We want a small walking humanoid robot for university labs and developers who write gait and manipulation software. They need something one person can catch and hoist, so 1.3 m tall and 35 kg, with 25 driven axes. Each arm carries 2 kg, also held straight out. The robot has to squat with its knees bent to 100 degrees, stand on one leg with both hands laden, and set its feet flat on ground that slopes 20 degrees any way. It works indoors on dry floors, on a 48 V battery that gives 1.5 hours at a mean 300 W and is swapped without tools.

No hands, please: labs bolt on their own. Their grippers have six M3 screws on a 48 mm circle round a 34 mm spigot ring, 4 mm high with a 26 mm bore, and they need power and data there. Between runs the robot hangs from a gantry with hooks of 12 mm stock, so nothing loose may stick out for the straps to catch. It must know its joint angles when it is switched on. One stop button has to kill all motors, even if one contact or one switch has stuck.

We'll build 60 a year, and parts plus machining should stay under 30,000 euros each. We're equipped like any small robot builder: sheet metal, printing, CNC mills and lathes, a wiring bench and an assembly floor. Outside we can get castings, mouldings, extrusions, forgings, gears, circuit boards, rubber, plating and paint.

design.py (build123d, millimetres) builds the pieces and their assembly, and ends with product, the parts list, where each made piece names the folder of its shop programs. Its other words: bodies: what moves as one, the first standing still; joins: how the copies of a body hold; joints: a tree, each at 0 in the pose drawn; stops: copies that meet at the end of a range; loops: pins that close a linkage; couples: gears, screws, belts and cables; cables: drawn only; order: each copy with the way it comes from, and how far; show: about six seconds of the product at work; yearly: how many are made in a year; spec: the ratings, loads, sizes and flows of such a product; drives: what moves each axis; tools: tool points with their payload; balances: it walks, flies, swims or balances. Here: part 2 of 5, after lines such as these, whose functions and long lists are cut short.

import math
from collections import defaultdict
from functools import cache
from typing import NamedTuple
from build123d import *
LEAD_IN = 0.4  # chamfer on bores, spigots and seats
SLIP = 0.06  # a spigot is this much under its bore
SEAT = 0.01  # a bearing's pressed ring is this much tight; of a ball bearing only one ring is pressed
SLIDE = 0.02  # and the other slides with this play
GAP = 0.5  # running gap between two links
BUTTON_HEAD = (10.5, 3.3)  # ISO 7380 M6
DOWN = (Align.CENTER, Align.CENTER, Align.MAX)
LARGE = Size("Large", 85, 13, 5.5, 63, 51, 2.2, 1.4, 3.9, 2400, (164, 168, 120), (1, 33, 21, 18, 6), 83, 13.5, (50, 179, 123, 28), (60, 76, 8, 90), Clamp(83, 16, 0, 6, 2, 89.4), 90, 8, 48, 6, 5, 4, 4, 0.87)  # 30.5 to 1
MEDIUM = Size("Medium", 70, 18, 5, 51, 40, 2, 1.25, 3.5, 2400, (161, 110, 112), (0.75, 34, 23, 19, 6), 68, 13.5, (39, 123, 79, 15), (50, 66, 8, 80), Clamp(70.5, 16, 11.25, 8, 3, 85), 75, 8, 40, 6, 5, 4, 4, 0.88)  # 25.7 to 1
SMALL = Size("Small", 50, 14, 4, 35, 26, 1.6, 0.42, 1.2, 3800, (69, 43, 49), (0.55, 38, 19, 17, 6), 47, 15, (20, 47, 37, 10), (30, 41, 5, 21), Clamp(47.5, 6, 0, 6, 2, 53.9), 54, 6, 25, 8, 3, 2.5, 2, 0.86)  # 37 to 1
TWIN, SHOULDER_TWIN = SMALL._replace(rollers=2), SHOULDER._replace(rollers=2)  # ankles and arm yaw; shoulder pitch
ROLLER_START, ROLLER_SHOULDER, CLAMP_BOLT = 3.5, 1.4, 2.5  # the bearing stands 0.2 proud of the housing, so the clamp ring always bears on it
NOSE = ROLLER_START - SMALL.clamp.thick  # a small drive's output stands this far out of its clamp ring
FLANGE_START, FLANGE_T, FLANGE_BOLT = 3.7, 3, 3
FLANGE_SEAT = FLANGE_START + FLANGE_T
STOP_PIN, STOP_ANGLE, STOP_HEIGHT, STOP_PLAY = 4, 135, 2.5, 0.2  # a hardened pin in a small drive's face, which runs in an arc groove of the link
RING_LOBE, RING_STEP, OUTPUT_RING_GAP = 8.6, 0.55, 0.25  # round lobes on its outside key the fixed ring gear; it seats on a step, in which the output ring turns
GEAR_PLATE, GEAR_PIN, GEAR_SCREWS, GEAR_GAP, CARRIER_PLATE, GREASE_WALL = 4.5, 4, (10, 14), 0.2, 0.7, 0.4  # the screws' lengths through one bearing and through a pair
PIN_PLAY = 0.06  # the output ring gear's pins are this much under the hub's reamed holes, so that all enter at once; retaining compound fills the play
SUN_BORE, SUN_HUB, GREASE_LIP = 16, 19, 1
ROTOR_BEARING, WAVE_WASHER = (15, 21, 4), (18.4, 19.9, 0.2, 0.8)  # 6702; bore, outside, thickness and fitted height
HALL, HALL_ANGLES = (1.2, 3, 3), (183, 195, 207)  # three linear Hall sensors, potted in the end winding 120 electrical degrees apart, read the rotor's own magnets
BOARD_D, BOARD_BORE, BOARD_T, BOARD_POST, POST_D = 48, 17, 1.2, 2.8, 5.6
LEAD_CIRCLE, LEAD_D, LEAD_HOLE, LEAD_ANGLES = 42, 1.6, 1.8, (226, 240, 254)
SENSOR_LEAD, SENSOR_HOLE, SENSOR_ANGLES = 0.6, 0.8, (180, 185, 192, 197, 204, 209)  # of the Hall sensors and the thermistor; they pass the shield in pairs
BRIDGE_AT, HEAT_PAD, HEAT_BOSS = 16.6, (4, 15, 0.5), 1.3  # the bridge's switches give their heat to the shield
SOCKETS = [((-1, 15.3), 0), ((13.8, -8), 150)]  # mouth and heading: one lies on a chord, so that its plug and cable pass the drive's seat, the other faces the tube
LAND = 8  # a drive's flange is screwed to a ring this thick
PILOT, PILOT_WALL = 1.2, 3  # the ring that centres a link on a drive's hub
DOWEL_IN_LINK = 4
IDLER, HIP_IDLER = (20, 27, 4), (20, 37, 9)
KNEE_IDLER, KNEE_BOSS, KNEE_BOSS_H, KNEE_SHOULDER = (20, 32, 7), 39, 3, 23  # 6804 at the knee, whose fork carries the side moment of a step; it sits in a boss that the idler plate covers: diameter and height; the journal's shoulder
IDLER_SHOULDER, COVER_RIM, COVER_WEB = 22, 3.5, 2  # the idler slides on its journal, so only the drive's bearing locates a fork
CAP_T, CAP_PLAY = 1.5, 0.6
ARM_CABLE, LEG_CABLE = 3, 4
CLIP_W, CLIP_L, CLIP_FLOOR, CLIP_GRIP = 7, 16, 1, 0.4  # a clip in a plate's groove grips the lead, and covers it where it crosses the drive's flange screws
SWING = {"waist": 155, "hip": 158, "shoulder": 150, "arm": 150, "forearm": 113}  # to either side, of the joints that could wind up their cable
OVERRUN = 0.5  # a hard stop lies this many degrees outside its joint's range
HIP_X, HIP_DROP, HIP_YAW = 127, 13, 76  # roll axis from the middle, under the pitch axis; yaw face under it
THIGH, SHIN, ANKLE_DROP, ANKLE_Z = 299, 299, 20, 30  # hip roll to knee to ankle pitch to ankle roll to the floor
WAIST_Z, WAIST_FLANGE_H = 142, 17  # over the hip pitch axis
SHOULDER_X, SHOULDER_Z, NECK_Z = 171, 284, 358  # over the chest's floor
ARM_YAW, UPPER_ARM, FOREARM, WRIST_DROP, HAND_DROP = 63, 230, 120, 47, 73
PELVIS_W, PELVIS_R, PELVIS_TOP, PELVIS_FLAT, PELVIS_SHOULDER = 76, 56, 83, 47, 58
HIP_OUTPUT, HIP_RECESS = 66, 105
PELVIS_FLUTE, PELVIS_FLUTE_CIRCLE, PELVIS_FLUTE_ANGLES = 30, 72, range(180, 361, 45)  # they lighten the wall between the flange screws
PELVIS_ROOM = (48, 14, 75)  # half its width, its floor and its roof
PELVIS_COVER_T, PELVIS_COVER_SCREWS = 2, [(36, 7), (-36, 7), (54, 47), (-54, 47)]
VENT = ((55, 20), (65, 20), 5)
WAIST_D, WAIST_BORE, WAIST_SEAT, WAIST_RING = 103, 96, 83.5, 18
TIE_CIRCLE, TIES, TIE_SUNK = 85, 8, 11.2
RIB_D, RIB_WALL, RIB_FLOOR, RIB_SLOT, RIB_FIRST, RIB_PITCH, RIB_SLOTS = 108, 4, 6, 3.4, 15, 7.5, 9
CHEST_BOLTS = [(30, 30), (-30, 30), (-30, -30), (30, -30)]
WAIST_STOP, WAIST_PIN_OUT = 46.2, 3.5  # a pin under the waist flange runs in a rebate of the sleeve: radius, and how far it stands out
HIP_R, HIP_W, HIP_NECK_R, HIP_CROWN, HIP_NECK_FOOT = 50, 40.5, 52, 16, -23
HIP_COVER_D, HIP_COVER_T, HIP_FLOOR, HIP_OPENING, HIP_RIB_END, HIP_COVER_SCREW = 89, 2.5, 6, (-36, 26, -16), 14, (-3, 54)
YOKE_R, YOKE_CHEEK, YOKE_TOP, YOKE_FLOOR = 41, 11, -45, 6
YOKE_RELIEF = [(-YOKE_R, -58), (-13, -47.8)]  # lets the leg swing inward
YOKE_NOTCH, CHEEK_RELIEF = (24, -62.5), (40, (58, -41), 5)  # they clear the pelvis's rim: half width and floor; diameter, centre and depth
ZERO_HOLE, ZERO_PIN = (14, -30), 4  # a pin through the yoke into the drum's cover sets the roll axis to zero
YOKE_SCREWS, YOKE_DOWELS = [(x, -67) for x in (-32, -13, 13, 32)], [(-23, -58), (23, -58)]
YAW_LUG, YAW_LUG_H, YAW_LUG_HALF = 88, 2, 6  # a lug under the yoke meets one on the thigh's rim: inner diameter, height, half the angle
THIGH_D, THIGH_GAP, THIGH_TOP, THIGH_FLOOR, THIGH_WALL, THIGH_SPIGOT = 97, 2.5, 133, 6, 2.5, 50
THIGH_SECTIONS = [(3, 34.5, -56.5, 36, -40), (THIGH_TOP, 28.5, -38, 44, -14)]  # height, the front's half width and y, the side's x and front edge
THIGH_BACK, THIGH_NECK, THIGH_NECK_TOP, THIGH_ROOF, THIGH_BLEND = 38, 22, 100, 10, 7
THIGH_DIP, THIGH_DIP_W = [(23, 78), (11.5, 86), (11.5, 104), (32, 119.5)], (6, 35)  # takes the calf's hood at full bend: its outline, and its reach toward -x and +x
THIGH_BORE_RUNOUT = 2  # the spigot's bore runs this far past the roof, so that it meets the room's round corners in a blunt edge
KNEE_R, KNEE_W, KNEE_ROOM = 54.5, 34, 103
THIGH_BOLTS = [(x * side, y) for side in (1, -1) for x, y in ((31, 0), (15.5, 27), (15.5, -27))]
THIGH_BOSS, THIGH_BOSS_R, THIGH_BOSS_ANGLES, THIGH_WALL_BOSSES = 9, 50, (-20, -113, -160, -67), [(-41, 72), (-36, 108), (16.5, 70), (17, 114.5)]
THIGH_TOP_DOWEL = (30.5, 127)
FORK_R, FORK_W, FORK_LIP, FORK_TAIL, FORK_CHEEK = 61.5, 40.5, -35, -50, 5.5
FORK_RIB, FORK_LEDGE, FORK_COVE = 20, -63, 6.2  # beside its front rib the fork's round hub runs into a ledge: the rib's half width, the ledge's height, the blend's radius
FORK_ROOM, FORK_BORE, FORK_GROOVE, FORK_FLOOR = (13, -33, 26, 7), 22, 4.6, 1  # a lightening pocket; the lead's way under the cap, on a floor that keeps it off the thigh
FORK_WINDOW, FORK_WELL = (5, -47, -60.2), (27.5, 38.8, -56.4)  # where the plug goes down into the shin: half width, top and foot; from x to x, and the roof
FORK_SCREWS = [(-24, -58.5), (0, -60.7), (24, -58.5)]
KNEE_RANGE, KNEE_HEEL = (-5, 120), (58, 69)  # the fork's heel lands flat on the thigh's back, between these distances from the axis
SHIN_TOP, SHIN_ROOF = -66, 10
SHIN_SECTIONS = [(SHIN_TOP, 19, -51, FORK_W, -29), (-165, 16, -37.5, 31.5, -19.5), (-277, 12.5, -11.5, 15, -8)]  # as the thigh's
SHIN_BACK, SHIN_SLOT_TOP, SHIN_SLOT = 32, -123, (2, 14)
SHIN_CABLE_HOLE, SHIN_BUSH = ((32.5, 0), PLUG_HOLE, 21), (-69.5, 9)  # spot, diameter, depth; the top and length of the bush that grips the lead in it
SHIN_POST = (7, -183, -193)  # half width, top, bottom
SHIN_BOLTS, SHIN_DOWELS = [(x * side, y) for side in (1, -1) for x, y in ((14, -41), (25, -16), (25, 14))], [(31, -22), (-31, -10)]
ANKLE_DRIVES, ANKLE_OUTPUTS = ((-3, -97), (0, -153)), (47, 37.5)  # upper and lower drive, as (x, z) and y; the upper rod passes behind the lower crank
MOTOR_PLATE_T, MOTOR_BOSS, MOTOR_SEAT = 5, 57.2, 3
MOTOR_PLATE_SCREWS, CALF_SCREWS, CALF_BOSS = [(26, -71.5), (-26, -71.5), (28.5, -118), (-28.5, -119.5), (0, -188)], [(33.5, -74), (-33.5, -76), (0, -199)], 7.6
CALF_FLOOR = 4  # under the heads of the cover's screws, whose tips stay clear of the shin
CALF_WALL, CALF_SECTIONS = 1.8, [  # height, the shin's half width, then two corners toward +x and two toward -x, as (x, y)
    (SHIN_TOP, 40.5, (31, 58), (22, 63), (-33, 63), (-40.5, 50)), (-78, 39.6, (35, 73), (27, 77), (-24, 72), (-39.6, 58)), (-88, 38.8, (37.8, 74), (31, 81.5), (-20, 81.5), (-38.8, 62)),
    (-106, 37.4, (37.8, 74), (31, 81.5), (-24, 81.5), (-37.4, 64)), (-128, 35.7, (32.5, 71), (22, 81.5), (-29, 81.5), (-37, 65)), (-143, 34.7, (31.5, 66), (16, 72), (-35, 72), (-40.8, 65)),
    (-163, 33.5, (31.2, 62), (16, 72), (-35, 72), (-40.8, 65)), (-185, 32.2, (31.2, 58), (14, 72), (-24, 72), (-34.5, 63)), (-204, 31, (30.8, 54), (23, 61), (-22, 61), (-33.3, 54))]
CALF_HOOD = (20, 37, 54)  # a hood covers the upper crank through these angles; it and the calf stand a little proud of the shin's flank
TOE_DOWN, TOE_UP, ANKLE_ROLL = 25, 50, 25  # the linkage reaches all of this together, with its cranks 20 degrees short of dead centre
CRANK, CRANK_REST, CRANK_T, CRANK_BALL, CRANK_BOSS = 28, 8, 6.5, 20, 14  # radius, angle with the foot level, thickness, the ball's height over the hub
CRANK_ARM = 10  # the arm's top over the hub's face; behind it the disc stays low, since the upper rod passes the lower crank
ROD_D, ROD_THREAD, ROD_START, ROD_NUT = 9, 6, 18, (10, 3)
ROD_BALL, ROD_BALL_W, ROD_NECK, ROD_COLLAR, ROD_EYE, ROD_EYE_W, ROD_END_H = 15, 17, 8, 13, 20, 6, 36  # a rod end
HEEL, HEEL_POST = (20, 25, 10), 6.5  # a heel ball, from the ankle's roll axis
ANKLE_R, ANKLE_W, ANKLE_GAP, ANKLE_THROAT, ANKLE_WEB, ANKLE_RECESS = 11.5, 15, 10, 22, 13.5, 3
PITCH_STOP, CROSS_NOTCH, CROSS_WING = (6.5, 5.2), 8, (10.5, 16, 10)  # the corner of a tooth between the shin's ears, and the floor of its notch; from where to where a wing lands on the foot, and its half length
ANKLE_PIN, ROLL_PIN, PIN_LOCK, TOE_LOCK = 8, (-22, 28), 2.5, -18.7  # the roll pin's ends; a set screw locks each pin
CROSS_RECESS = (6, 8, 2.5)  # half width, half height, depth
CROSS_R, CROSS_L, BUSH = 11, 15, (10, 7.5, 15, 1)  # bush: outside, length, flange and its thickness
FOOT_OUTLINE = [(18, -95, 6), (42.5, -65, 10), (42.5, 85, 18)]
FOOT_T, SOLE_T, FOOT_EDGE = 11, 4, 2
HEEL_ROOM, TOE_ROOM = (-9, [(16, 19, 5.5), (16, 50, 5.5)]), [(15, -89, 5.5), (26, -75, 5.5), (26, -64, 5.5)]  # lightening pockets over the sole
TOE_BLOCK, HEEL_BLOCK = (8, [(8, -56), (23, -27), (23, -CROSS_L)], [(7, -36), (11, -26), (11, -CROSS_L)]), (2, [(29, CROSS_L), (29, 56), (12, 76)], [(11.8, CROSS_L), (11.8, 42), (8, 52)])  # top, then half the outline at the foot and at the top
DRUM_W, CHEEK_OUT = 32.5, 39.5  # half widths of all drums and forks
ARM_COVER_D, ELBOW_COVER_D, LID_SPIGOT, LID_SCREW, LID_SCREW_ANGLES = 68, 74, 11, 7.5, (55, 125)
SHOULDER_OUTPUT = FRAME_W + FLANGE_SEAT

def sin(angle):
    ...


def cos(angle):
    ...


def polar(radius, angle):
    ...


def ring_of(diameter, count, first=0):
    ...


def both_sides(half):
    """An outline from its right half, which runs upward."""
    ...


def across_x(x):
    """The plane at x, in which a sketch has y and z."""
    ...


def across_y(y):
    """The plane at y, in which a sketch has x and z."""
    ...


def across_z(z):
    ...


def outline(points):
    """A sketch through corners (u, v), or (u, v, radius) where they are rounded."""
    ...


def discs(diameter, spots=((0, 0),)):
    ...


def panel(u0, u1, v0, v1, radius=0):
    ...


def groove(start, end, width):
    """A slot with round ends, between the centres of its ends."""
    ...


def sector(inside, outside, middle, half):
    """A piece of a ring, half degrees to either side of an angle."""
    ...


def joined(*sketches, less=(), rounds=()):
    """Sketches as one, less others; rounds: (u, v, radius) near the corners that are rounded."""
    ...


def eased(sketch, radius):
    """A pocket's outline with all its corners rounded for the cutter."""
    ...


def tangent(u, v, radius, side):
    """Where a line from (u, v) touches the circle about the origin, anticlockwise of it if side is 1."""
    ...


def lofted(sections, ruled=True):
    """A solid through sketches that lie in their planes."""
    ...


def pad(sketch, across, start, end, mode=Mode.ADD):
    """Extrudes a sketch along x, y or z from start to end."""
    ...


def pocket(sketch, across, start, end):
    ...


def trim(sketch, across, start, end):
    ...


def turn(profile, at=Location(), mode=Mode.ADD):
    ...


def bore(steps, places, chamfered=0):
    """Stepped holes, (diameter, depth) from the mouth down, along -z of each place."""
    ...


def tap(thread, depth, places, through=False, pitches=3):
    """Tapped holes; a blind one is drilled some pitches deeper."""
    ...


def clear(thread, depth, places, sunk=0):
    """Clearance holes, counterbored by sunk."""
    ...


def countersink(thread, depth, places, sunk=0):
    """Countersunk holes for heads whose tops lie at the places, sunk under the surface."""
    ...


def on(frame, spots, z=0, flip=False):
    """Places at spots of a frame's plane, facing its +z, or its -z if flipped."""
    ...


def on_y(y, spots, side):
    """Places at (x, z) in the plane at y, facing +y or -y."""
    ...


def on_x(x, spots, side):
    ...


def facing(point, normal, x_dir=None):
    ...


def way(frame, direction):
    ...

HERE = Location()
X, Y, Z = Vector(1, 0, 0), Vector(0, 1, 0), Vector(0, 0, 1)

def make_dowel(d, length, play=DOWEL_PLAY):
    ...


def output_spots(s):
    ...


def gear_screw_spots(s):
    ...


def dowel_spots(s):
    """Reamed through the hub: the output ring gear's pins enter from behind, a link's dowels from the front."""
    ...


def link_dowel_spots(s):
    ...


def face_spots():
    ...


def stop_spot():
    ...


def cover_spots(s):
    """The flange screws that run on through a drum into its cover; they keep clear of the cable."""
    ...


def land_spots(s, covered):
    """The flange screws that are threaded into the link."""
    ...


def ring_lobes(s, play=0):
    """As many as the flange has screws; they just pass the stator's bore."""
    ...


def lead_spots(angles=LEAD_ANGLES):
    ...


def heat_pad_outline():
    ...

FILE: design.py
def make_motor_windings(s):
    """Both end windings, the Hall sensors, and the leads of the three phases and of the sensors, which are formed to the driver board."""
    inside, outside, last = s.air_gap + 2.6, s.stator - 2 * s.rim - 0.4, -s.stack_end - s.winding
    with BuildPart() as windings:
        for root, crown in ((-s.stack_start, -s.stack_start + s.winding), (-s.stack_end, last)):
            turn([(inside, root), (outside, root), (outside, crown, 1), (inside, crown, 1)])
        for angle in HALL_ANGLES:
            pad(Rot(0, 0, angle) * panel(inside / 2 - HALL[0], inside / 2 + 1, -HALL[1] / 2, HALL[1] / 2), across_z, -s.stack_end, -s.stack_end - HALL[2])
        for d, angles in ((LEAD_D, LEAD_ANGLES), (SENSOR_LEAD, SENSOR_ANGLES)):
            for angle, spot in zip(angles, lead_spots(angles)):
                pad(discs(d, [spot]), across_z, last + d, -s.board - BOARD_T - 0.5)
                if inside > LEAD_CIRCLE:
                    pad(groove(spot, polar(inside / 2 + 1.5, angle), d + 0.2), across_z, last + 0.2, last + 0.4 + d)
    return windings.part


def make_motor_rotor(s):
    outside = s.air_gap - 1.2
    with BuildPart() as rotor:
        turn([(s.rotor_bore, 2 - s.stack_start), (outside, 2 - s.stack_start), (outside, -2 - s.stack_end), (s.rotor_bore, -2 - s.stack_end)])
        with Locations((0, 0, 2 - s.stack_start)), PolarLocations(outside / 2, 20):  # between the magnets
            Box(3, 0.5, s.stack + 4, align=DOWN, mode=Mode.SUBTRACT)
    return rotor.part


# The reducer is a Wolfrom set: the sun drives the first row of stepped planets round the fixed ring, and their second row turns the output ring.
# All gears are drawn at their pitch circles, without teeth
def make_ring_gear(s):
    """The fixed ring, keyed by its lobes and bonded; its rim is 1.2 tooth depths thick at least. The lip of its back wall runs close round the sun's collar and keeps the grease out of the motor."""
    front, wall, seal, lip = -s.mesh - GEAR_GAP / 2, GREASE_WALL - s.ring_end, s.sun_tip + 0.3, -s.ring_end - GREASE_LIP
    with BuildPart() as ring:
        turn([(s.fixed_ring, front), (s.ring, front, 0.2), (s.ring, -s.ring_end), (seal + 1.6, -s.ring_end), (seal + 1.6, lip), (seal, lip), (seal, wall), (s.fixed_ring, wall)])
        pad(ring_lobes(s), across_z, front, -s.ring_end)
    return ring.part


def make_output_ring_gear(s):
    """Screwed and pinned to the hub, it clamps the output bearing's inner ring and holds the front rotor bearing. Before its screws are tightened it is turned until its pins bear, which centres it."""
    top, seat, outside = -s.roller_end, ROTOR_BEARING[1] - SEAT, s.ring - 2 * (RING_STEP + OUTPUT_RING_GAP)
    web, end, pin = top - ROLLER_SHOULDER - 0.4, GEAR_GAP / 2 - s.mesh, s.dowel - PIN_PLAY
    with BuildPart() as ring:
        turn([(seat, top, 0.2), (s.hub, top), (s.hub, web), (outside, web), (outside, end), (s.output_ring, end), (s.output_ring, top - GEAR_PLATE), (seat, top - GEAR_PLATE)])
        for place in on(HERE, dowel_spots(s), top):
            turn([(0, 0), (pin, 0), (pin, GEAR_PIN, LEAD_IN), (0, GEAR_PIN)], place)
        tap(s.gear_bolt, GEAR_PLATE, on(HERE, gear_screw_spots(s), top), through=True)
    return ring.part


def make_planet_carrier(s):
    """It floats on its planets and carries no torque. They are one piece with it"""
    reach, spots = s.row + GEAR_GAP / 2, ring_of(s.sun + s.planets[0], s.teeth[4])
    with BuildPart() as carrier:
        pad(discs(s.planets[1] / 2, spots), across_z, -s.mesh - reach, -s.mesh + reach)
        for planet, way in zip(s.planets, (-1, 1)):
            pad(discs(planet - 0.1, spots), across_z, way * GEAR_GAP / 2 - s.mesh, way * reach - s.mesh)
            pad(joined(discs(s.output_ring - 3), less=[discs(s.sun_tip + 0.6)]), across_z, way * reach - s.mesh, way * (reach + CARRIER_PLATE) - s.mesh)
    return carrier.part


def make_sun_gear(s):
    front, teeth = -s.roller_end - GEAR_PLATE - GEAR_GAP, -s.mesh - GEAR_GAP / 2
    collar, lip = teeth - s.row - GEAR_GAP, -s.ring_end - GREASE_LIP
    with BuildPart() as sun:
        turn([(SUN_BORE, front), (SUN_HUB, front), (SUN_HUB, teeth), (s.sun, teeth), (s.sun, collar), (s.sun_tip, collar), (s.sun_tip, lip), (SUN_HUB + 0.4, lip), (SUN_HUB + 0.4, -s.ring_end), (SUN_BORE, -s.ring_end, 0.5)])
    return sun.part


def make_heat_pad():
    with BuildPart() as strip:
        pad(heat_pad_outline(), across_z, 0, HEAT_PAD[2])
    return strip.part


# ================================================================ what the links share
def drive_seat(s, at, land=LAND, recess=None, mouth=0, blind=False, covered=False):
    """The seat of a drive whose output face lies at the place: a recess for its flange, a bore that centres it, and its threads."""
    recess, end = recess or s.flange + 0.6, -FLANGE_SEAT - land
    turn([(0, mouth), (recess, mouth), (recess, -FLANGE_SEAT), (s.body, -FLANGE_SEAT, LEAD_IN), (s.body, end), (0, end)], at, Mode.SUBTRACT)
    tap(FLANGE_BOLT, LAND if blind else land, on(at, land_spots(s, covered), -FLANGE_SEAT), through=not blind)
    if covered:
        clear(FLANGE_BOLT, land, on(at, cover_spots(s), -FLANGE_SEAT))


def pilot_ring(s, at):
    turn([(s.hub, 0), (s.hub, -PILOT, 0.3), (s.hub + 2 * PILOT_WALL, -PILOT), (s.hub + 2 * PILOT_WALL, 0)], at)


def output_holes(s, at, thick, sunk=0, countersunk=False, dowel_depth=None):
    """The holes by which a link, thick deep, is screwed and dowelled to the hub at the place."""
    places = on(at, output_spots(s), thick)
    countersink(s.bolt, thick, places) if countersunk else clear(s.bolt, thick, places, sunk)
    bore([(s.dowel, dowel_depth or thick)], on(at, link_dowel_spots(s), flip=True))


def drum_room(at, cover, depth):
    """The room round a drive, open toward the place, where its cover sits on a ledge."""
    bore([(cover, COVER_RIM), (cover - 2, depth)], [at], chamfered=0.3)


def idler_seat(at, depth, bearing=IDLER):
    inside, outside, width = bearing
    bore([(outside - SEAT, width), (round(outside - (outside - inside) / 4), depth)], [at], chamfered=0.3)


def idler_journal(at, bearing=IDLER):
    """It stands on a cheek and reaches into the bearing whose face lies at the place."""
    inside, _, width = bearing
    turn([(0, GAP), (inside - SLIDE, GAP), (inside - SLIDE, -width, LEAD_IN), (0, -width)], at)


def clip_depth(d):
    return CLIP_FLOOR + d + 0.5


def lead_clip(d):
    """It goes over the lead, which runs along x, and is bonded into the groove of a plate whose face is z = 0."""
    with BuildPart() as clip:
        pad(panel(0.1 - CLIP_W / 2, CLIP_W / 2 - 0.1, 0, clip_depth(d)), across_x, -CLIP_L / 2, CLIP_L / 2)
        pocket(groove((0, CLIP_FLOOR + d / 2), (0, 2 * d), d - CLIP_GRIP), across_x, -CLIP_L / 2, CLIP_L / 2)
    return clip.part


def stop_groove(at, swing, radius=SMALL.clamp.circle / 2, middle=STOP_ANGLE, depth=STOP_HEIGHT):
    """The arc in which a stop pin runs, cut along +z of the place; its ends are the joint's stops."""
    half = swing + OVERRUN - math.degrees(STOP_PLAY / radius)
    width = STOP_PIN + 2 * STOP_PLAY
    arc = joined(discs(2 * radius + width), less=[discs(2 * radius - width), outline([(0, 0), polar(4 * radius, middle + half), polar(4 * radius, middle + 180), polar(4 * radius, middle - half)])])
    extrude(at * joined(arc, discs(width, [polar(radius, middle + side * half) for side in (1, -1)])), amount=depth + 0.3, dir=way(at, Z), mode=Mode.SUBTRACT)


class Drum(NamedTuple):
    cover: float  # diameter
    depth: float  # from the drive's output face to the cover's outside
    screw: int  # length
    idler: tuple = IDLER


def drum_cover(drum, s, zero_holes=()):
    """Its outside is z = 0."""
    d, end, (_, outside, width) = drum.cover, drum.screw - drum.depth, drum.idler
    boss, boss_end = round(1.15 * outside), min(end, -width - 1.5)
    with BuildPart() as cover:
        turn([(0, 0), (d - SLIP, 0), (d - SLIP, -COVER_RIM, 0.3), (d - 2.6, -COVER_RIM), (d - 2.6, end), (0, end)])
        pocket(discs(s.flange_circle - 2 * FLANGE_BOLT - 0.5), across_z, end, -COVER_WEB)
        pad(discs(boss), across_z, -COVER_WEB, boss_end)
        idler_seat(HERE, -boss_end, drum.idler)
        tap(FLANGE_BOLT, -end, on(HERE, cover_spots(s)), through=True)
        if zero_holes:
            bore([(ZERO_PIN, -end)], on(HERE, zero_holes))
    return cover.part


def trim_cap(d):
    """A disc on double-sided tape over a cheek's screws and cable; a blade in the gap round it lifts it off."""
    with BuildPart() as cap:
        pad(discs(d - CAP_PLAY), across_z, 0, CAP_T)
    return cap.part


# ================================================================ pelvis and waist
def hip_pitch_place(side, x_dir=Z):
    return facing((side * HIP_OUTPUT, 0, 0), side * X, x_dir)


def pelvis_cover_outline(play=0):
    edge = 2 + play
    return outline(both_sides([(PELVIS_W - 14 - play, 2 + play, 4), (PELVIS_W - 14 - play, PELVIS_SHOULDER - 19 + play, 4), (PELVIS_W - edge, PELVIS_SHOULDER - 7 + play, 4),
                               (PELVIS_W - edge, PELVIS_SHOULDER - 0.5 - play / 2, 6), (PELVIS_FLAT - 0.5, PELVIS_TOP - edge, 8)]))


def make_pelvis():
    half, floor, roof = PELVIS_ROOM
    with BuildPart() as pelvis:
        pad(outline(both_sides([(PELVIS_W, -PELVIS_R - 5), (PELVIS_W, PELVIS_SHOULDER, 10), (PELVIS_FLAT, PELVIS_TOP, 10)])), across_y, -PELVIS_R - 5, PELVIS_R + 5)
        trim(joined(discs(2 * PELVIS_R), panel(-PELVIS_R, PELVIS_R, 0, PELVIS_TOP + 5)), across_x, -PELVIS_W - 5, PELVIS_W + 5)
        turn([(0, roof), (WAIST_D, roof), (WAIST_D, WAIST_SEAT), (WAIST_BORE - SLIP, WAIST_SEAT), (WAIST_BORE - SLIP, WAIST_SEAT + 2, LEAD_IN), (0, WAIST_SEAT + 2)])
        for side in (1, -1):
            drive_seat(LARGE, hip_pitch_place(side), HIP_OUTPUT - FLANGE_SEAT, HIP_RECESS, PELVIS_W - HIP_OUTPUT, blind=True)
            pocket(outline([(side * (half - 12), 55, 4.5), (side * (PELVIS_W - 1), 55, 4.5), (side * half, roof + 2, 4.5), (side * (half - 12), roof - 2, 4.5)]), across_y, PELVIS_R, VENT[0][1] - 6)
            pocket(groove((side * VENT[0][0], VENT[0][1]), (side * VENT[1][0], VENT[1][1]), VENT[2]), across_z, PELVIS_TOP, 62)
        pocket(discs(PELVIS_FLUTE, [polar(PELVIS_FLUTE_CIRCLE / 2, angle) for angle in PELVIS_FLUTE_ANGLES]), across_x, -PELVIS_W, PELVIS_W)
        pocket(panel(-half, half, floor, roof, 10.5), across_y, PELVIS_R, 4 - PELVIS_R)
        pocket(pelvis_cover_outline(), across_y, PELVIS_R, PELVIS_R - PELVIS_COVER_T)
        tap(3, 7, on_y(PELVIS_R - PELVIS_COVER_T, PELVIS_COVER_SCREWS, 1))
        pocket(discs(MEDIUM.body + 3), across_z, WAIST_SEAT + 2, roof - 2)
        tap(4, WAIST_SEAT + 4.5 - roof, on(HERE, ring_of(TIE_CIRCLE, TIES), WAIST_SEAT + 2))
    return pelvis.part


def make_pelvis_cover():
    with BuildPart() as cover:
        pad(pelvis_cover_outline(0.3), across_y, PELVIS_R - PELVIS_COVER_T, PELVIS_R)
        countersink(3, PELVIS_COVER_T, on_y(PELVIS_R, PELVIS_COVER_SCREWS, 1))
    return cover.part


def make_waist_sleeve():
    """The waist drive's output face is z = 0; tie bolts under the drive's flange hold the sleeve on the pelvis."""
    foot = WAIST_SEAT - WAIST_Z
    with BuildPart() as sleeve:
        turn([(0, -GAP), (WAIST_D, -GAP, 0.6), (WAIST_D, foot), (WAIST_BORE, foot, LEAD_IN), (WAIST_BORE, -WAIST_RING), (0, -WAIST_RING)])
        drive_seat(MEDIUM, HERE, WAIST_RING - FLANGE_SEAT)
        clear(4, WAIST_RING, on(HERE, ring_of(TIE_CIRCLE, TIES)), sunk=TIE_SUNK)
        stop_groove(Rot(180, 0, 0), SWING["waist"], WAIST_STOP, 180, WAIST_PIN_OUT)
    return sleeve.part


def make_waist_flange():
    """The chest stands on it and draws its air between the ribs."""
    inside = RIB_D - 2 * RIB_WALL
    posts = [groove(spot, (1.3 * spot[0], 1.3 * spot[1]), 12) for spot in CHEST_BOLTS]
    roots = [(*polar(inside / 2, 45 + 90 * k + lean), 3.5) for k in range(4) for lean in (7, -7)]
    slots = [groove(polar(inside / 2, angle), polar(RIB_D / 2 + 1, angle), RIB_SLOT) for k in range(4) for n in range(RIB_SLOTS) for angle in [90 * k + RIB_FIRST + RIB_PITCH * n]]
    with BuildPart() as flange:
        turn([(0, 0), (RIB_D, 0, 0.6), (RIB_D, WAIST_FLANGE_H), (0, WAIST_FLANGE_H)])
        pilot_ring(MEDIUM, HERE)
        pocket(joined(discs(inside), less=posts, rounds=roots), across_z, WAIST_FLANGE_H, RIB_FLOOR)
        pocket(joined(*slots), across_z, WAIST_FLANGE_H, 3)
        pocket(discs(24), across_z, 0, RIB_FLOOR)
        output_holes(MEDIUM, HERE, RIB_FLOOR)
        tap(5, 10, on(HERE, CHEST_BOLTS, WAIST_FLANGE_H))
        bore([(STOP_PIN, RIB_FLOOR)], on(HERE, [(0, WAIST_STOP)], RIB_FLOOR))
    return flange.part


# ================================================================ hip; the origin lies on the roll axis
HIP_ROLL_AT, HIP_IDLER_AT = facing((0, HIP_W + GAP, 0), Y, Z), facing((0, -HIP_W, 0), -Y, Z)
HIP_YAW_AT = facing((0, 0, -HIP_YAW), Z, -Y)
HIP_DRUM = Drum(HIP_COVER_D, 2 * HIP_W + GAP, 75, HIP_IDLER)


def hip_roll_place(side):
    return facing(HIP_ROLL_AT.position, Y, -side * X)


@cache
def hip_skin(wall=0):
    face, crown = HIP_OUTPUT - HIP_X, (HIP_CROWN - wall / 2, HIP_DROP + HIP_NECK_R + 1 - wall)
    side_view = joined(discs(2 * (HIP_R - wall)), outline([(face, HIP_NECK_FOOT), (0, HIP_NECK_FOOT), tangent(*crown, HIP_R - wall, -1), crown, (face, crown[1])]), rounds=[(-44, HIP_NECK_FOOT, 6.5)])
    neck = discs(2 * HIP_NECK_R, [(0, HIP_DROP)])
    with BuildPart() as skin:
        pad(side_view, across_y, -HIP_W, HIP_W)
        pocket(joined(panel(-70, 70, HIP_DROP, 90), less=[neck]), across_x, face, HIP_R + 1)
        pocket(joined(panel(-70, 70, -70, 90), less=[neck]), across_x, face, -HIP_R - GAP)
    return skin.part


def hip_opening():
    """Toward the outside, for the screws of the pitch drive."""
    y0, y1, foot = HIP_OPENING
    return eased(joined(discs(2 * HIP_NECK_R - 7, [(0, HIP_DROP)]), less=[panel(-60, y0, -60, 70), panel(y1, 60, -60, 70), panel(-60, 60, -60, foot)]), 10.5)


def make_left_hip_housing():
    face = HIP_OUTPUT - HIP_X
    output, rib = facing((face, 0, HIP_DROP), X, Y), groove(HIP_COVER_SCREW, (HIP_COVER_SCREW[0], 70), 9)
    with BuildPart() as housing:
        add(hip_skin())
        pilot_ring(LARGE, output)
        drive_seat(MEDIUM, hip_roll_place(1), covered=True)
        drum_room(HIP_IDLER_AT, HIP_COVER_D, HIP_DRUM.depth - FLANGE_SEAT - LAND)
        pocket(hip_opening(), across_x, HIP_R + 1, HIP_RIB_END)
        pocket(eased(joined(hip_opening(), less=[rib]), 10.3), across_x, HIP_RIB_END, face + HIP_FLOOR)
        output_holes(LARGE, output, HIP_FLOOR)
        pocket(groove((0, HIP_DROP), (-22, HIP_DROP), 9), across_x, face - PILOT, face + HIP_FLOOR)
        tap(3, 7, on_x(HIP_RIB_END, [HIP_COVER_SCREW], 1))
    return housing.part


def make_left_hip_cover():
    with BuildPart() as cover:
        pad(Sketch([Face(hip_opening().face().outer_wire().offset_2d(-0.25))]), across_x, HIP_RIB_END, HIP_R + 1)
        add(hip_skin(), mode=Mode.INTERSECT)
        add(hip_skin(HIP_COVER_T) - across_x(0) * extrude(discs(9, [HIP_COVER_SCREW]), 60, mode=Mode.PRIVATE), mode=Mode.SUBTRACT)
        clear(3, 30, on_x(HIP_RIB_END + 30, [HIP_COVER_SCREW], 1), sunk=27)
    return cover.part


def make_right_hip_cover():
    with BuildPart() as cover:
        add(mirror(make_left_hip_cover(), Plane.YZ, mode=Mode.PRIVATE))
    return cover.part


def make_right_hip_housing():
    with BuildPart() as housing:
        add(mirror(make_left_hip_housing(), Plane.YZ, mode=Mode.PRIVATE))
    return housing.part


def yoke_cheek():
    return joined(discs(2 * YOKE_R), outline(both_sides([(YOKE_R - 2.5, -HIP_YAW), (YOKE_R, 2.5 - HIP_YAW), (YOKE_R, 0)])))


def cheek_relief(y, *sides):
    d, (x, z), depth = CHEEK_RELIEF
    pocket(discs(d, [(side * x, z) for side in sides]), across_y, y, y + math.copysign(depth, y))

def make_left_hip_yoke():
    inner, floor = HIP_W + GAP, YOKE_FLOOR - HIP_YAW
    with BuildPart() as yoke:
        pad(yoke_cheek(), across_y, -inner - YOKE_CHEEK, inner)
        pocket(joined(discs(2 * (HIP_R + GAP)), outline([(-60, YOKE_RELIEF[0][1] - 7), *YOKE_RELIEF[1:], (0, YOKE_TOP), (60, YOKE_TOP), (60, 60), (-60, 60)])), across_y, -inner, inner)
        pocket(joined(discs(2 * YOKE_R - 9), panel(4.5 - YOKE_R, YOKE_R - 4.5, -40, 0), less=[discs(IDLER_SHOULDER + 4)], rounds=[(side * YOKE_R, -40, 8.5) for side in (1, -1)]), across_y, -inner, 4 - inner - YOKE_CHEEK)
        cheek_relief(-inner, -1)
        idler_journal(HIP_IDLER_AT, HIP_IDLER)
        bore([(ZERO_PIN, YOKE_CHEEK)], on_y(-inner - YOKE_CHEEK, [ZERO_HOLE], -1))
        pocket(panel(-35, 35, HIP_IDLER[2] + 1 - HIP_W, 27, 10.5), across_z, YOKE_TOP, floor)  # it ends short of the journal, which the cutter has to pass
        pocket(panel(-YOKE_R, 0, -YOKE_NOTCH[0], YOKE_NOTCH[0]), across_z, YOKE_TOP, YOKE_NOTCH[1])
        pocket(groove((0, -40), (0, floor + 3.8), CLIP_W), across_y, inner, 25)
        pocket(discs(24), across_z, -HIP_YAW, floor)
        pilot_ring(MEDIUM, HIP_YAW_AT)
        pad(sector(YAW_LUG, THIGH_D - 1, -90, YAW_LUG_HALF), across_z, -HIP_YAW, -HIP_YAW - YAW_LUG_H)
        output_holes(MEDIUM, HIP_YAW_AT, YOKE_FLOOR)
        for spots, pitches in ((YOKE_SCREWS[::3], 3), (YOKE_SCREWS[1:3], 4)):  # the inner two are drilled through into the pocket
            tap(5, 11.5, on_y(inner, spots, 1), pitches=pitches)
        bore([(4, 6.5)], on_y(inner, YOKE_DOWELS, 1))
    return yoke.part


def make_right_hip_yoke():
    with BuildPart() as yoke:
        add(mirror(make_left_hip_yoke(), Plane.YZ, mode=Mode.PRIVATE))
    return yoke.part


def make_hip_output_plate():
    inner = HIP_W + GAP
    with BuildPart() as plate:
        pad(yoke_cheek(), across_y, inner, inner + YOKE_CHEEK)
        pilot_ring(MEDIUM, HIP_ROLL_AT)
        output_holes(MEDIUM, HIP_ROLL_AT, YOKE_CHEEK, sunk=5, dowel_depth=DOWEL_IN_LINK + 0.5)
        pocket(groove((0, 2), (0, -62), CLIP_W), across_y, inner - PILOT, inner + clip_depth(LEG_CABLE))
        for side in (1, -1):
            pocket(panel(side * 8, side * (YOKE_R - 6.5), -52, -33, 5.5), across_y, inner, inner + YOKE_CHEEK - 3)
        cheek_relief(inner, 1, -1)
        clear(5, YOKE_CHEEK, on_y(inner + YOKE_CHEEK, YOKE_SCREWS, 1), sunk=5)
        bore([(4, DOWEL_IN_LINK + 0.5)], on_y(inner, YOKE_DOWELS, -1))
    return plate.part


# ================================================================ thigh and knee; the origin lies on the knee axis
THIGH_YAW_AT = facing((0, 0, THIGH - HIP_YAW), Z, -X)
KNEE_AT, KNEE_IDLER_AT = facing((KNEE_W + GAP, 0, 0), X, Z), facing((-KNEE_W - KNEE_BOSS_H, 0, 0), -X, Z)
THIGH_DRUM_BOSSES = [polar(THIGH_BOSS_R, angle) for angle in THIGH_BOSS_ANGLES]
THIGH_SCREWS, THIGH_DOWELS = [*THIGH_DRUM_BOSSES[:-1], *THIGH_WALL_BOSSES], [THIGH_DRUM_BOSSES[-1], THIGH_TOP_DOWEL]
THIGH_SCREW_SEAT = -8


def faceted(row, back):
    z, front_x, front_y, side_x, side_y = row
    return across_z(z) * outline(both_sides([(front_x, front_y), (side_x, side_y), (side_x, back)]))


def thigh_cylinder_blank():
    top, floor, inside = THIGH - HIP_YAW, THIGH_TOP + THIGH_FLOOR, THIGH_D - 2 * THIGH_WALL
    with BuildPart() as blank:
        turn([(0, top - THIGH_GAP), (THIGH_D, top - THIGH_GAP, 0.8), (THIGH_D, THIGH_TOP, 0.8), (THIGH_SPIGOT - SLIP, THIGH_TOP), (THIGH_SPIGOT - SLIP, THIGH_TOP - 3, LEAD_IN), (THIGH_SPIGOT - 4, THIGH_TOP - 3),
              (THIGH_SPIGOT - 4, floor), (inside, floor), (inside, top - FLANGE_SEAT - LAND), (0, top - FLANGE_SEAT - LAND)])
    return blank.part


def make_thigh_cylinder():
    rim, side_x = THIGH - HIP_YAW - THIGH_GAP, THIGH_SECTIONS[1][3]
    with BuildPart() as cylinder:
        add(thigh_cylinder_blank())
        pad(sector(YAW_LUG, THIGH_D - 1.6, 90, 180 - SWING["hip"] - OVERRUN - YAW_LUG_HALF), across_z, rim, rim + YAW_LUG_H)
        drive_seat(MEDIUM, THIGH_YAW_AT)
        for side in (1, -1):  # it blends into the thigh's flanks
            pocket(outline([(side * side_x, THIGH_TOP), (side * (THIGH_D - side_x), THIGH_TOP + 2 * THIGH_BLEND), (side * (THIGH_D - side_x), THIGH_TOP)]), across_y, -30, 30)
        clear(5, THIGH_FLOOR, on(HERE, THIGH_BOLTS, THIGH_TOP + THIGH_FLOOR))
    return cylinder.part


@cache
def thigh_skin():
    edge = THIGH_SECTIONS[0][2], THIGH_SECTIONS[0][0]
    drum = joined(discs(2 * KNEE_R), outline([(0, edge[1]), edge, tangent(*edge, KNEE_R, 1)]))
    hollow = joined(outline([(THIGH_NECK, 20), (70, 20), (70, THIGH_TOP + 10), (THIGH_BACK + 5, THIGH_TOP + 10), (THIGH_NECK, THIGH_NECK_TOP, 20)]), less=[discs(2 * KNEE_R)], rounds=[(THIGH_NECK, 50, 9)])
    with BuildPart() as skin:
        add(lofted([faceted(row, THIGH_BACK + 2) for row in THIGH_SECTIONS]))
        pad(drum, across_x, -KNEE_W - 1, KNEE_W + 1)
        pocket(hollow, across_x, -50, 50)
        for side in (1, -1):
            pocket(outline([(side * 24, 44), (side * 49, 14), (side * 49, 44)]), across_z, THIGH_TOP, THIGH_NECK_TOP - 10)
            pocket(discs(2 * FORK_R + 1), across_x, side * KNEE_W, side * 50)
    return skin.part


def thigh_half(side, drum_depth):
    """A half shell, open toward the middle plane; its room is stepped to follow the facets."""
    roof, back = THIGH_TOP - THIGH_ROOF, THIGH_NECK - 3
    bosses = [groove(spot, (1.1 * spot[0], 1.1 * spot[1]), THIGH_BOSS) for spot in THIGH_DRUM_BOSSES] + [groove((y, z), (y + math.copysign(8, y), z), THIGH_BOSS) for y, z in THIGH_WALL_BOSSES]
    front = lambda z: -54 + z / 7
    dip = outline([THIGH_DIP[0], *((*p, 4.3) for p in THIGH_DIP[1:3]), THIGH_DIP[3], (THIGH_DIP[3][0], THIGH_DIP[0][1])])
    behind = outline([(y - 2.8, z + lift) for (y, z), lift in zip(THIGH_DIP, (-1.5, -1.5, 1.5, 1.5))])
    room = eased(joined(discs(KNEE_ROOM), outline([(front(30), 30), (back, 30), (back, roof), (front(roof), roof)]), less=[*bosses, behind]), 4.3)
    with BuildPart() as half:
        add(thigh_skin())
        pocket(panel(-70, 70, -70, 150), across_x, 0, -side * 50)
        pocket(room, across_x, 0, side * min(drum_depth, 25))
        pocket(outline([(-35, 56, 4.5), (8.5, 56, 4.5), (8.5, roof, 4.5), (-27, roof, 4.5)]), across_x, 0, side * 31)
        pocket(outline([(-23, 76, 4.5), (8.5, 76, 4.5), (8.5, roof, 4.5), (-18, roof, 4.5)]), across_x, 0, side * 37)
        pocket(dip, across_x, 0, side * THIGH_DIP_W[side > 0])
        pocket(discs(THIGH_SPIGOT), across_z, THIGH_TOP, roof - THIGH_BORE_RUNOUT)
        tap(5, THIGH_ROOF + 1.5, on(HERE, [spot for spot in THIGH_BOLTS if spot[0] * side > 0], THIGH_TOP))
        bore([(4, 5.5)], on_x(0, THIGH_DOWELS, -side))
    return half.part


def make_thigh_drive_half():
    with BuildPart() as half:
        add(thigh_half(1, KNEE_W + GAP - FLANGE_SEAT - LAND))
        drive_seat(LARGE, KNEE_AT, blind=True)
        tap(3, 9, on_x(0, THIGH_SCREWS, -1))
    return half.part


def make_thigh_idler_half():
    face = KNEE_W + KNEE_BOSS_H
    depth = face - KNEE_IDLER[2] - 0.9
    with BuildPart() as half:
        add(thigh_half(-1, depth))
        pad(discs(KNEE_BOSS), across_x, -KNEE_W, -face)
        pocket(joined(discs(LARGE.body), groove((-SOCKETS[0][0][1], 30), (-SOCKETS[0][0][1], 62), 12)), across_x, 0, -depth)
        pocket(joined(discs(LARGE.body), less=[discs(KNEE_BOSS)]), across_x, -depth, THIGH_WALL - KNEE_W)
        idler_seat(KNEE_IDLER_AT, face - depth, KNEE_IDLER)
        clear(3, 50, on_x(-50, THIGH_SCREWS, -1), sunk=50 + THIGH_SCREW_SEAT)
    return half.part


@cache
def knee_skin():
    inner, centre = KNEE_W + GAP, (-math.sqrt((FORK_R + FORK_COVE) ** 2 - (FORK_LEDGE + FORK_COVE) ** 2), FORK_LEDGE + FORK_COVE)
    cove = joined(outline([(centre[0], FORK_LEDGE), centre, (0, 0), (-70, 0), (-70, FORK_LEDGE)]), discs(2 * FORK_COVE, [centre]), less=[discs(2 * FORK_R)])
    with BuildPart() as skin:
        pad(joined(discs(2 * FORK_R), panel(0, SHIN_BACK, SHIN_TOP, 0), rounds=[(SHIN_BACK, FORK_TAIL, 4.3)]), across_x, -FORK_W, FORK_W)
        extrude(faceted(SHIN_SECTIONS[0], SHIN_BACK), amount=FORK_LIP - SHIN_TOP, dir=Z)
        pocket(joined(discs(2 * KNEE_R + 1.4), panel(-70, 70, FORK_LIP, 70), panel(0, 70, FORK_TAIL, 0)), across_x, -inner, inner)
        for side in (1, -1):
            pocket(cove, across_x, side * FORK_RIB, side * FORK_W)
    return skin.part


def knee_heel():
    """Its top is the face that the thigh's back reaches at the end of the knee's travel."""
    angle = KNEE_RANGE[1] + OVERRUN
    (y0, z0), (y1, z1) = ((along * sin(angle) + THIGH_NECK * cos(angle), along * cos(angle) - THIGH_NECK * sin(angle)) for along in KNEE_HEEL)
    return outline([(SHIN_BACK - 6, FORK_TAIL), (y0 + (y1 - y0) * (FORK_TAIL - z0) / (z1 - z0), FORK_TAIL), (y1, z1, 1.5), (y1 - 3, z1 - 5), (SHIN_BACK, SHIN_TOP + 0.5), (SHIN_BACK - 6, SHIN_TOP + 0.5)])


def make_knee_fork():
    inner, outer, (half, front, back, deep) = KNEE_W + GAP, KNEE_W + GAP + FORK_CHEEK, FORK_ROOM
    (wide, top, foot), (near, far, roof) = FORK_WINDOW, FORK_WELL
    with BuildPart() as fork:
        add(knee_skin())
        pocket(panel(-70, 70, -70, 70), across_x, -inner, -50)
        pad(knee_heel(), across_x, -inner, inner)
        pocket(discs(2 * FORK_R + 0.4), across_x, FORK_W, outer)
        pilot_ring(LARGE, KNEE_AT)
        output_holes(LARGE, KNEE_AT, FORK_CHEEK, countersunk=True)
        pocket(discs(FORK_BORE), across_x, inner, outer)
        pocket(joined(groove((0, 0), (0, top), FORK_GROOVE), panel(-wide, wide, foot, top, 2.2)), across_x, inner + FORK_FLOOR, outer)
        pocket(panel(near, far, -wide, wide, 2.2), across_z, SHIN_TOP, roof)
        pocket(panel(-half, half, front, back, 8.5), across_z, SHIN_TOP, SHIN_TOP + deep)
        clear(5, FORK_LIP - SHIN_TOP, on(HERE, SHIN_BOLTS, FORK_LIP), sunk=FORK_LIP - SHIN_TOP - 6)
        bore([(4, DOWEL_IN_LINK + 0.5)], on(HERE, SHIN_DOWELS, SHIN_TOP, flip=True))
        tap(4, 7.5, on_x(-inner, FORK_SCREWS, -1))
    return fork.part


def make_knee_idler_plate():
    with BuildPart() as plate:
        add(knee_skin())
        pocket(panel(-70, 70, -70, 70), across_x, -KNEE_W - GAP, 50)
        pocket(discs(2 * FORK_R - 22), across_x, -KNEE_W - GAP, 2.5 - FORK_W)
        pad(discs(KNEE_SHOULDER), across_x, 2.5 - FORK_W, -KNEE_W - KNEE_BOSS_H - GAP)
        idler_journal(KNEE_IDLER_AT, KNEE_IDLER)
        countersink(4, FORK_W - KNEE_W, on_x(-FORK_W, FORK_SCREWS, -1))
    return plate.part


# ================================================================ shin; the origin lies on the knee axis
def ankle_drive_place(k):
    return facing((ANKLE_DRIVES[k][0], ANKLE_OUTPUTS[k], ANKLE_DRIVES[k][1]), Y, (X, Z)[k])


def pitch_lock_place():
    return on_y(ANKLE_R, [((ANKLE_W + ANKLE_GAP) / 2, -SHIN)], 1)[0]


def make_shin():
    roof, ((shift, upper), (_, lower)), (post, post_top, post_foot) = SHIN_TOP - SHIN_ROOF, ANKLE_DRIVES, SHIN_POST
    throat, room, cap = ANKLE_THROAT - SHIN, SMALL.body + 2, ANKLE_OUTPUTS[1] - TWIN.length
    ledges = [groove((x, z), (1.4 * x, z), 9) for x, z in MOTOR_PLATE_SCREWS[2:4]]
    with BuildPart() as shin:
        add(lofted([faceted(row, SHIN_BACK) for row in SHIN_SECTIONS], ruled=False))
        pocket(outline([(SHIN_SLOT[0], SHIN_SLOT_TOP, 6.5), (40, SHIN_SLOT_TOP), (40, post_top), (SHIN_SLOT[0], post_top, 6.5)]), across_x, -50, 50)
        pocket(joined(panel(-50, 50, throat - 1, post_top + 1), less=[panel(-post, post, post_foot, post_top + 1)]), across_y, SHIN_BACK, ANKLE_R)
        pad(joined(discs(2 * ANKLE_R, [(0, -SHIN)]), panel(-ANKLE_R, ANKLE_R, -SHIN, throat)), across_x, -ANKLE_W, ANKLE_W)
        pocket(outline(both_sides([(ANKLE_GAP, -SHIN - 20), (ANKLE_GAP, ANKLE_WEB - SHIN, 3.2)])), across_y, -20, 20)
        pocket(outline(both_sides([(ANKLE_GAP, -SHIN), (ANKLE_GAP, throat - 1, 3.2)])), across_y, -20, ANKLE_RECESS - ANKLE_R)
        pad(panel(PITCH_STOP[0], ANKLE_R, PITCH_STOP[1] - SHIN, ANKLE_WEB + 1 - SHIN), across_x, -ANKLE_GAP, ANKLE_GAP)
        bore([(ANKLE_PIN, 2 * ANKLE_W)], on_x(ANKLE_W, [(0, -SHIN)], 1))
        tap(PIN_LOCK, ANKLE_R, [pitch_lock_place()], through=True)
        pocket(eased(joined(outline(both_sides([(15, post_top + 2), (28.3, post_top + 14), (30.3, lower), (37.2, roof)])), discs(room, ANKLE_DRIVES), less=ledges), 8.3), across_y, SHIN_BACK, -19.5)
        pocket(joined(discs(room - 3.5, [(0, lower)]), discs(room - 6, [(shift, upper)]), panel(-22, 22, lower, upper)), across_y, 0, cap + 1)
        pocket(joined(discs(room - 7.5, [(0, lower)]), panel(-21, 21, lower, upper + 4, 4.3)), across_y, 0, cap - 0.5)
        pocket(outline(both_sides([(16, lower - 10, 8.5), (21, roof - 1, 8.5)])), across_y, 0, -34)
        pocket(panel(-16, 16, upper - 16, upper + 14, 8.5), across_y, 0, -42.5)
        pocket(outline(both_sides([(19.5, -232, 4.5), (25, post_foot - 4, 4.5)])), across_y, ANKLE_R, -12)
        pocket(outline(both_sides([(13, -232, 4.5), (16, post_foot - 4, 8.5)])), across_y, ANKLE_R, -20)
        pocket(outline(both_sides([(13, -269, 4.5), (18.5, -236, 4.5)])), across_y, ANKLE_R, -8)
        bore([SHIN_CABLE_HOLE[1:]], on(HERE, SHIN_CABLE_HOLE[:1], SHIN_TOP))
        tap(5, SHIN_ROOF + 1.5, on(HERE, SHIN_BOLTS, SHIN_TOP))
        bore([(4, 6.5)], on(HERE, SHIN_DOWELS, SHIN_TOP))
        tap(4, 8.5, on_y(SHIN_BACK, MOTOR_PLATE_SCREWS, 1))
    return shin.part


def make_ankle_motor_plate():
    """A dowel in each drive's face takes its torque."""
    back, lower = SHIN_BACK + MOTOR_PLATE_T, ANKLE_DRIVES[1][1]
    with BuildPart() as plate:
        pad(outline(both_sides([(7, CALF_SCREWS[-1][1] - 4, 3), (7, lower - 30, 5), (29.3, lower - 18, 20), (33.5, SHIN_SLOT_TOP), (37.8, SHIN_TOP - 0.2, 2)])), across_y, SHIN_BACK, back)
        for bosses, face in zip((discs(MOTOR_BOSS, ANKLE_DRIVES[:1]), joined(discs(MOTOR_BOSS, ANKLE_DRIVES), rounds=[(side * 6, lower + MOTOR_BOSS / 2, 4.3) for side in (1, -1)])), ANKLE_OUTPUTS):
            pad(bosses, across_y, SHIN_BACK, face - NOSE + MOTOR_SEAT)
        for k, face in enumerate(ANKLE_OUTPUTS):
            at, depth = ankle_drive_place(k), face - NOSE - SHIN_BACK
            bore([(SMALL.body, depth), (SMALL.hub + 2, depth + MOTOR_SEAT)], on(at, [(0, 0)], SHIN_BACK - face, flip=True))
            countersink(3, MOTOR_SEAT, on(at, face_spots(), MOTOR_SEAT - NOSE))
            bore([(STOP_PIN + 0.05, MOTOR_SEAT)], on(at, [stop_spot()], MOTOR_SEAT - NOSE))
        countersink(4, MOTOR_PLATE_T, on_y(back, MOTOR_PLATE_SCREWS, 1))
        tap(3, MOTOR_PLATE_T, on_y(back, CALF_SCREWS, 1), through=True)
    return plate.part


def calf_body(wall):
    sections, seat, front = [], SHIN_BACK + MOTOR_PLATE_T, SHIN_SLOT[1] - wall
    for z, half, *bends in CALF_SECTIONS:
        (ax, ay), (bx, by), (cx, cy), (dx, dy) = bends
        right = [(half - wall, front), (half - wall, seat), (ax - wall, ay - wall / 2), (bx - wall / 2, by - wall)]
        left = [(cx + wall / 2, cy - wall), (dx + wall, dy - wall / 2), (dx + wall, front)]
        sections.append(across_z(z) * outline(right + left))
    return lofted(sections)


def calf_hood(wall):
    """Over the upper rod's eye and its screw."""
    ball, ends = ANKLE_OUTPUTS[0] + CRANK_BALL, [(spot.X, spot.Z) for spot in (crank_ball(0, angle) for angle in CALF_HOOD)]
    room = CALF_WALL - wall + 0.9
    swept = lambda d: joined(*(groove(a, b, d + 2 * room) for a, b in zip(ends, ends[1:])))
    with BuildPart() as hood:
        pad(swept(ROD_EYE + 0.4), across_y, ball - 6.5 - room, ball + 6.5 + room)
        pad(swept(CRANK_BOSS), across_y, ANKLE_OUTPUTS[0] + 2 - room, ball + ROD_BALL_W / 2 + BUTTON_HEAD[1] + room - 0.3)
    return hood.part


def make_calf_cover():
    """Over the cranks; the slot before it vents the drives."""
    seat = SHIN_BACK + MOTOR_PLATE_T
    with BuildPart() as cover:
        pad(discs(CALF_BOSS, CALF_SCREWS), across_y, seat, 90)
        pad(panel(-50, 50, SHIN_TOP - 2, SHIN_TOP), across_y, seat + 0.3, 90)
        add(calf_body(0), mode=Mode.INTERSECT)
        add(calf_body(0) - calf_body(CALF_WALL))
        add(calf_hood(0) - calf_body(CALF_WALL))
        add(calf_hood(CALF_WALL), mode=Mode.SUBTRACT)
        pocket(panel(-50, 50, SHIN_SLOT_TOP - 0.3, 0), across_y, 0, SHIN_BACK + 0.2)
        clear(3, 90 - seat, on_y(90, CALF_SCREWS, 1), sunk=90 - seat - CALF_FLOOR)
    return cover.part


# ================================================================ ankle and foot
def make_ankle_crank():
    """The hub's face is z = 0; the crank is centred in the hub's mouth."""
    s, thick, face = SMALL, CRANK_T, CRANK_BALL - ROD_BALL_W / 2
    with BuildPart() as crank:
        turn([(0, -2), (s.mouth - SLIP, -2, 0.3), (s.mouth - SLIP, 0), (s.hub - 0.4, 0), (s.hub - 0.4, thick), (0, thick)])
        pad(joined(discs(s.hub - 0.4), discs(CRANK_BOSS, [(CRANK, 0)]), outline([(6, -15.6), (CRANK + 2.6, -6.4), (CRANK + 2.6, 6.4), (6, 15.6)])), across_z, MOTOR_SEAT - NOSE + GAP, CRANK_ARM)
        pocket(outline([(0, 0, CRANK_BOSS / 2), (s.hub, s.hub), (-s.hub, s.hub), (-s.hub, -s.hub), (s.hub, -s.hub)]), across_z, thick, CRANK_ARM)  # the arm runs out between the screws
        pad(discs(ROD_COLLAR, [(CRANK, 0)]), across_z, CRANK_ARM, face)
        output_holes(s, HERE, CRANK_ARM, sunk=CRANK_ARM - thick + 3)
        tap(ROD_THREAD, face, on(HERE, [(CRANK, 0)], face), through=True)
    return crank.part


def heel_ball(k):
    return Vector((1, -1)[k] * HEEL[0], HEEL[1], HEEL[2])


def crank_ball(k, angle):
    return Vector(ANKLE_DRIVES[k][0] + (1, -1)[k] * CRANK * cos(angle), ANKLE_OUTPUTS[k] + CRANK_BALL, ANKLE_DRIVES[k][1] + CRANK * sin(angle))


def rod_length(k):
    """Between the balls."""
    return round((crank_ball(k, CRANK_REST) - heel_ball(k) + (SHIN + ANKLE_DROP) * Z).length)


def ankle_rod(k):
    length = rod_length(k) - 2 * ROD_START
    with BuildPart() as rod:
        pad(discs(ROD_D), across_z, 0, length)
        tap(ROD_THREAD, ROD_END_H - ROD_START + 2, [Pos(0, 0, length), Rot(180, 0, 0)])
    return rod.part


def make_rod_end_eye():
    """The ball's centre is the origin, the bore runs along y and the stud down."""
    with BuildPart() as body:
        pad(discs(ROD_EYE), across_y, -ROD_EYE_W / 2, ROD_EYE_W / 2)
        turn([(0, -ROD_END_H), (ROD_THREAD, -ROD_END_H, 0.5), (ROD_THREAD, -ROD_EYE / 2), (ROD_THREAD - 1, 1 - ROD_EYE / 2), (0, 1 - ROD_EYE / 2)])
        Sphere(ROD_BALL / 2 + 0.03, rotation=(90, 0, 0), mode=Mode.SUBTRACT)
    return body.part


def make_rod_end_ball():
    """With its two spacers, whose collars give the screw's clamp a wide seat; they are one piece here"""
    end, neck, bore_d = ROD_BALL_W / 2, ROD_BALL_W / 2 - 2.1, ROD_THREAD + 0.05
    with BuildPart() as body:
        Sphere(ROD_BALL / 2)
        turn([(0, -end), (ROD_COLLAR, -end), (ROD_COLLAR, 0.7 - end), (ROD_NECK, -neck), (ROD_NECK, neck), (ROD_COLLAR, end - 0.7), (ROD_COLLAR, end), (0, end)])
        pocket(discs(bore_d), across_z, -end, end)
    return body.part


def make_roll_pin():
    """It sits in a blind hole, so its outer end has a thread for a puller."""
    length = ROLL_PIN[1] - ROLL_PIN[0]
    with BuildPart() as pin:
        add(make_dowel(ANKLE_PIN, length, 0))
        tap(5, 8, [Pos(0, 0, length)])
    return pin.part


def cross_notch():
    """What the shin's tooth sweeps; its flanks are the pitch stops."""
    y, z = PITCH_STOP
    up, down = ([(u * cos(a) - v * sin(a), u * sin(a) + v * cos(a)) for u, v in flank] for a, flank in ((TOE_UP + OVERRUN, [(y, 0), (y, 20)]), (-TOE_DOWN - OVERRUN, [(20, z), (0, z)])))
    return joined(outline([*up, (30, 20), *down]), less=[discs(2 * CROSS_NOTCH)])


def cross_wings():
    """They land flat on the foot, as the roll stops."""
    angle, floor, (inner, outer, _) = ANKLE_ROLL + OVERRUN, ANKLE_Z - SOLE_T - FOOT_T, CROSS_WING
    land = [(x, (x * sin(angle) - floor) / cos(angle) - ANKLE_DROP) for x in (inner, outer)]
    return outline(both_sides([*land, (outer, land[1][1] + 2.5), (ANKLE_GAP - 2, 2 - ANKLE_DROP)]))


def make_ankle_cross():
    """The pitch axis is x; the roll axis passes under it."""
    half, length = ANKLE_GAP - BUSH[3] - 0.05, CROSS_L - BUSH[3] - 0.05
    wide, high, deep = CROSS_RECESS
    with BuildPart() as cross:
        pad(joined(discs(2 * CROSS_R), panel(-length, length, -ANKLE_DROP - 12, -9), panel(0, length, -9, 2), rounds=[(-6, -9, 2.2)]), across_x, -half - 1, half + 1)
        trim(joined(discs(2 * half, [(0, -ANKLE_DROP)]), panel(-half, half, -ANKLE_DROP, 20)), across_y, -20, 20)
        pad(cross_wings(), across_y, -CROSS_WING[2], CROSS_WING[2])
        pocket(cross_notch(), across_x, -half, half)
        pocket(panel(-wide, wide, -high, high, 2.2), across_y, -CROSS_R, deep - CROSS_R)
        bore([(BUSH[0], 2 * half)], on_x(half, [(0, 0)], 1))
        bore([(BUSH[0], 2 * length)], on_y(length, [(0, -ANKLE_DROP)], 1))
    return cross.part


def make_ankle_bush():
    """Its flange stands on z = 0."""
    outside, length, flange, thick = BUSH
    with BuildPart() as bush:
        turn([(ANKLE_PIN + 0.05, thick), (flange, thick), (flange, 0), (outside, 0), (outside, thick - length, 0.3), (ANKLE_PIN + 0.05, thick - length)])
    return bush.part


def make_foot():
    """The origin lies on the ankle's roll axis."""
    under, top, post = SOLE_T - ANKLE_Z, SOLE_T + FOOT_T - ANKLE_Z, HEEL[0] - ROD_BALL_W / 2
    ball = HEEL[1], HEEL[2]
    with BuildPart() as foot:
        pad(outline(both_sides(FOOT_OUTLINE)), across_z, under, top)
        chamfer(foot.faces().sort_by(Axis.Z)[-1].edges(), FOOT_EDGE)
        for height, base, crown in (TOE_BLOCK, HEEL_BLOCK):
            add(lofted([across_z(top) * outline(both_sides(base)), across_z(height) * outline(both_sides(crown))]))
        pad(outline([(CROSS_L, 0), (ball[0] + HEEL_POST, 0), (ball[0] + HEEL_POST, ball[1] + HEEL_POST, 6), (ball[0] - 4.5, ball[1] + HEEL_POST, 6), (CROSS_L, 6, 3)]), across_x, -post, post)
        for side in (1, -1):
            for x, y0, y1 in ((4, -60, -20), (12, -15, 30), (4, 35, 77)):
                pocket(panel(side * x, side * 37, y0, y1, 6), across_z, under, top - 4)
        pocket(outline(both_sides(HEEL_ROOM[1])), across_z, under, HEEL_ROOM[0])
        pocket(outline(both_sides(TOE_ROOM)), across_z, under, top - 4)
        bore([(ANKLE_PIN + 1, 35), (ANKLE_PIN, 66 - ROLL_PIN[0])], on_y(65, [(0, 0)], 1))
        tap(PIN_LOCK, TOE_BLOCK[0], on(HERE, [(0, TOE_LOCK)], TOE_BLOCK[0]), through=True)
        tap(ROD_THREAD, 2 * post, on_x(post, [ball], 1), through=True)
    return foot.part


def sole_outline():
    return outline(both_sides([(x - 1, y - math.copysign(1, y), r) for x, y, r in FOOT_OUTLINE]))


def make_sole():
    with BuildPart() as sole:
        pad(sole_outline(), across_z, 0, SOLE_T)
    return sole.part


# ================================================================ shoulder; the origin lies on the roll axis
CHEEK_IN = DRUM_W + GAP
ROLL_AT, ROLL_IDLER_AT = facing((0, -CHEEK_IN, 0), -Y, Z), facing((0, DRUM_W, 0), Y, Z)
ROLL_DRIVE_AT, ARM_YAW_AT = facing(ROLL_AT.position, -Y, -X), facing((0, 0, -ARM_YAW), Z, Y)
ADAPTER_AT = facing((SHOULDER_OUTPUT - SHOULDER_X, 0, 0), X, Y)
ARM_DRUM = Drum(ARM_COVER_D, DRUM_W + CHEEK_IN, 60)
ELBOW_DRUM, DRUM_DEPTH = ARM_DRUM._replace(cover=ELBOW_COVER_D), ARM_DRUM.depth - FLANGE_SEAT - LAND
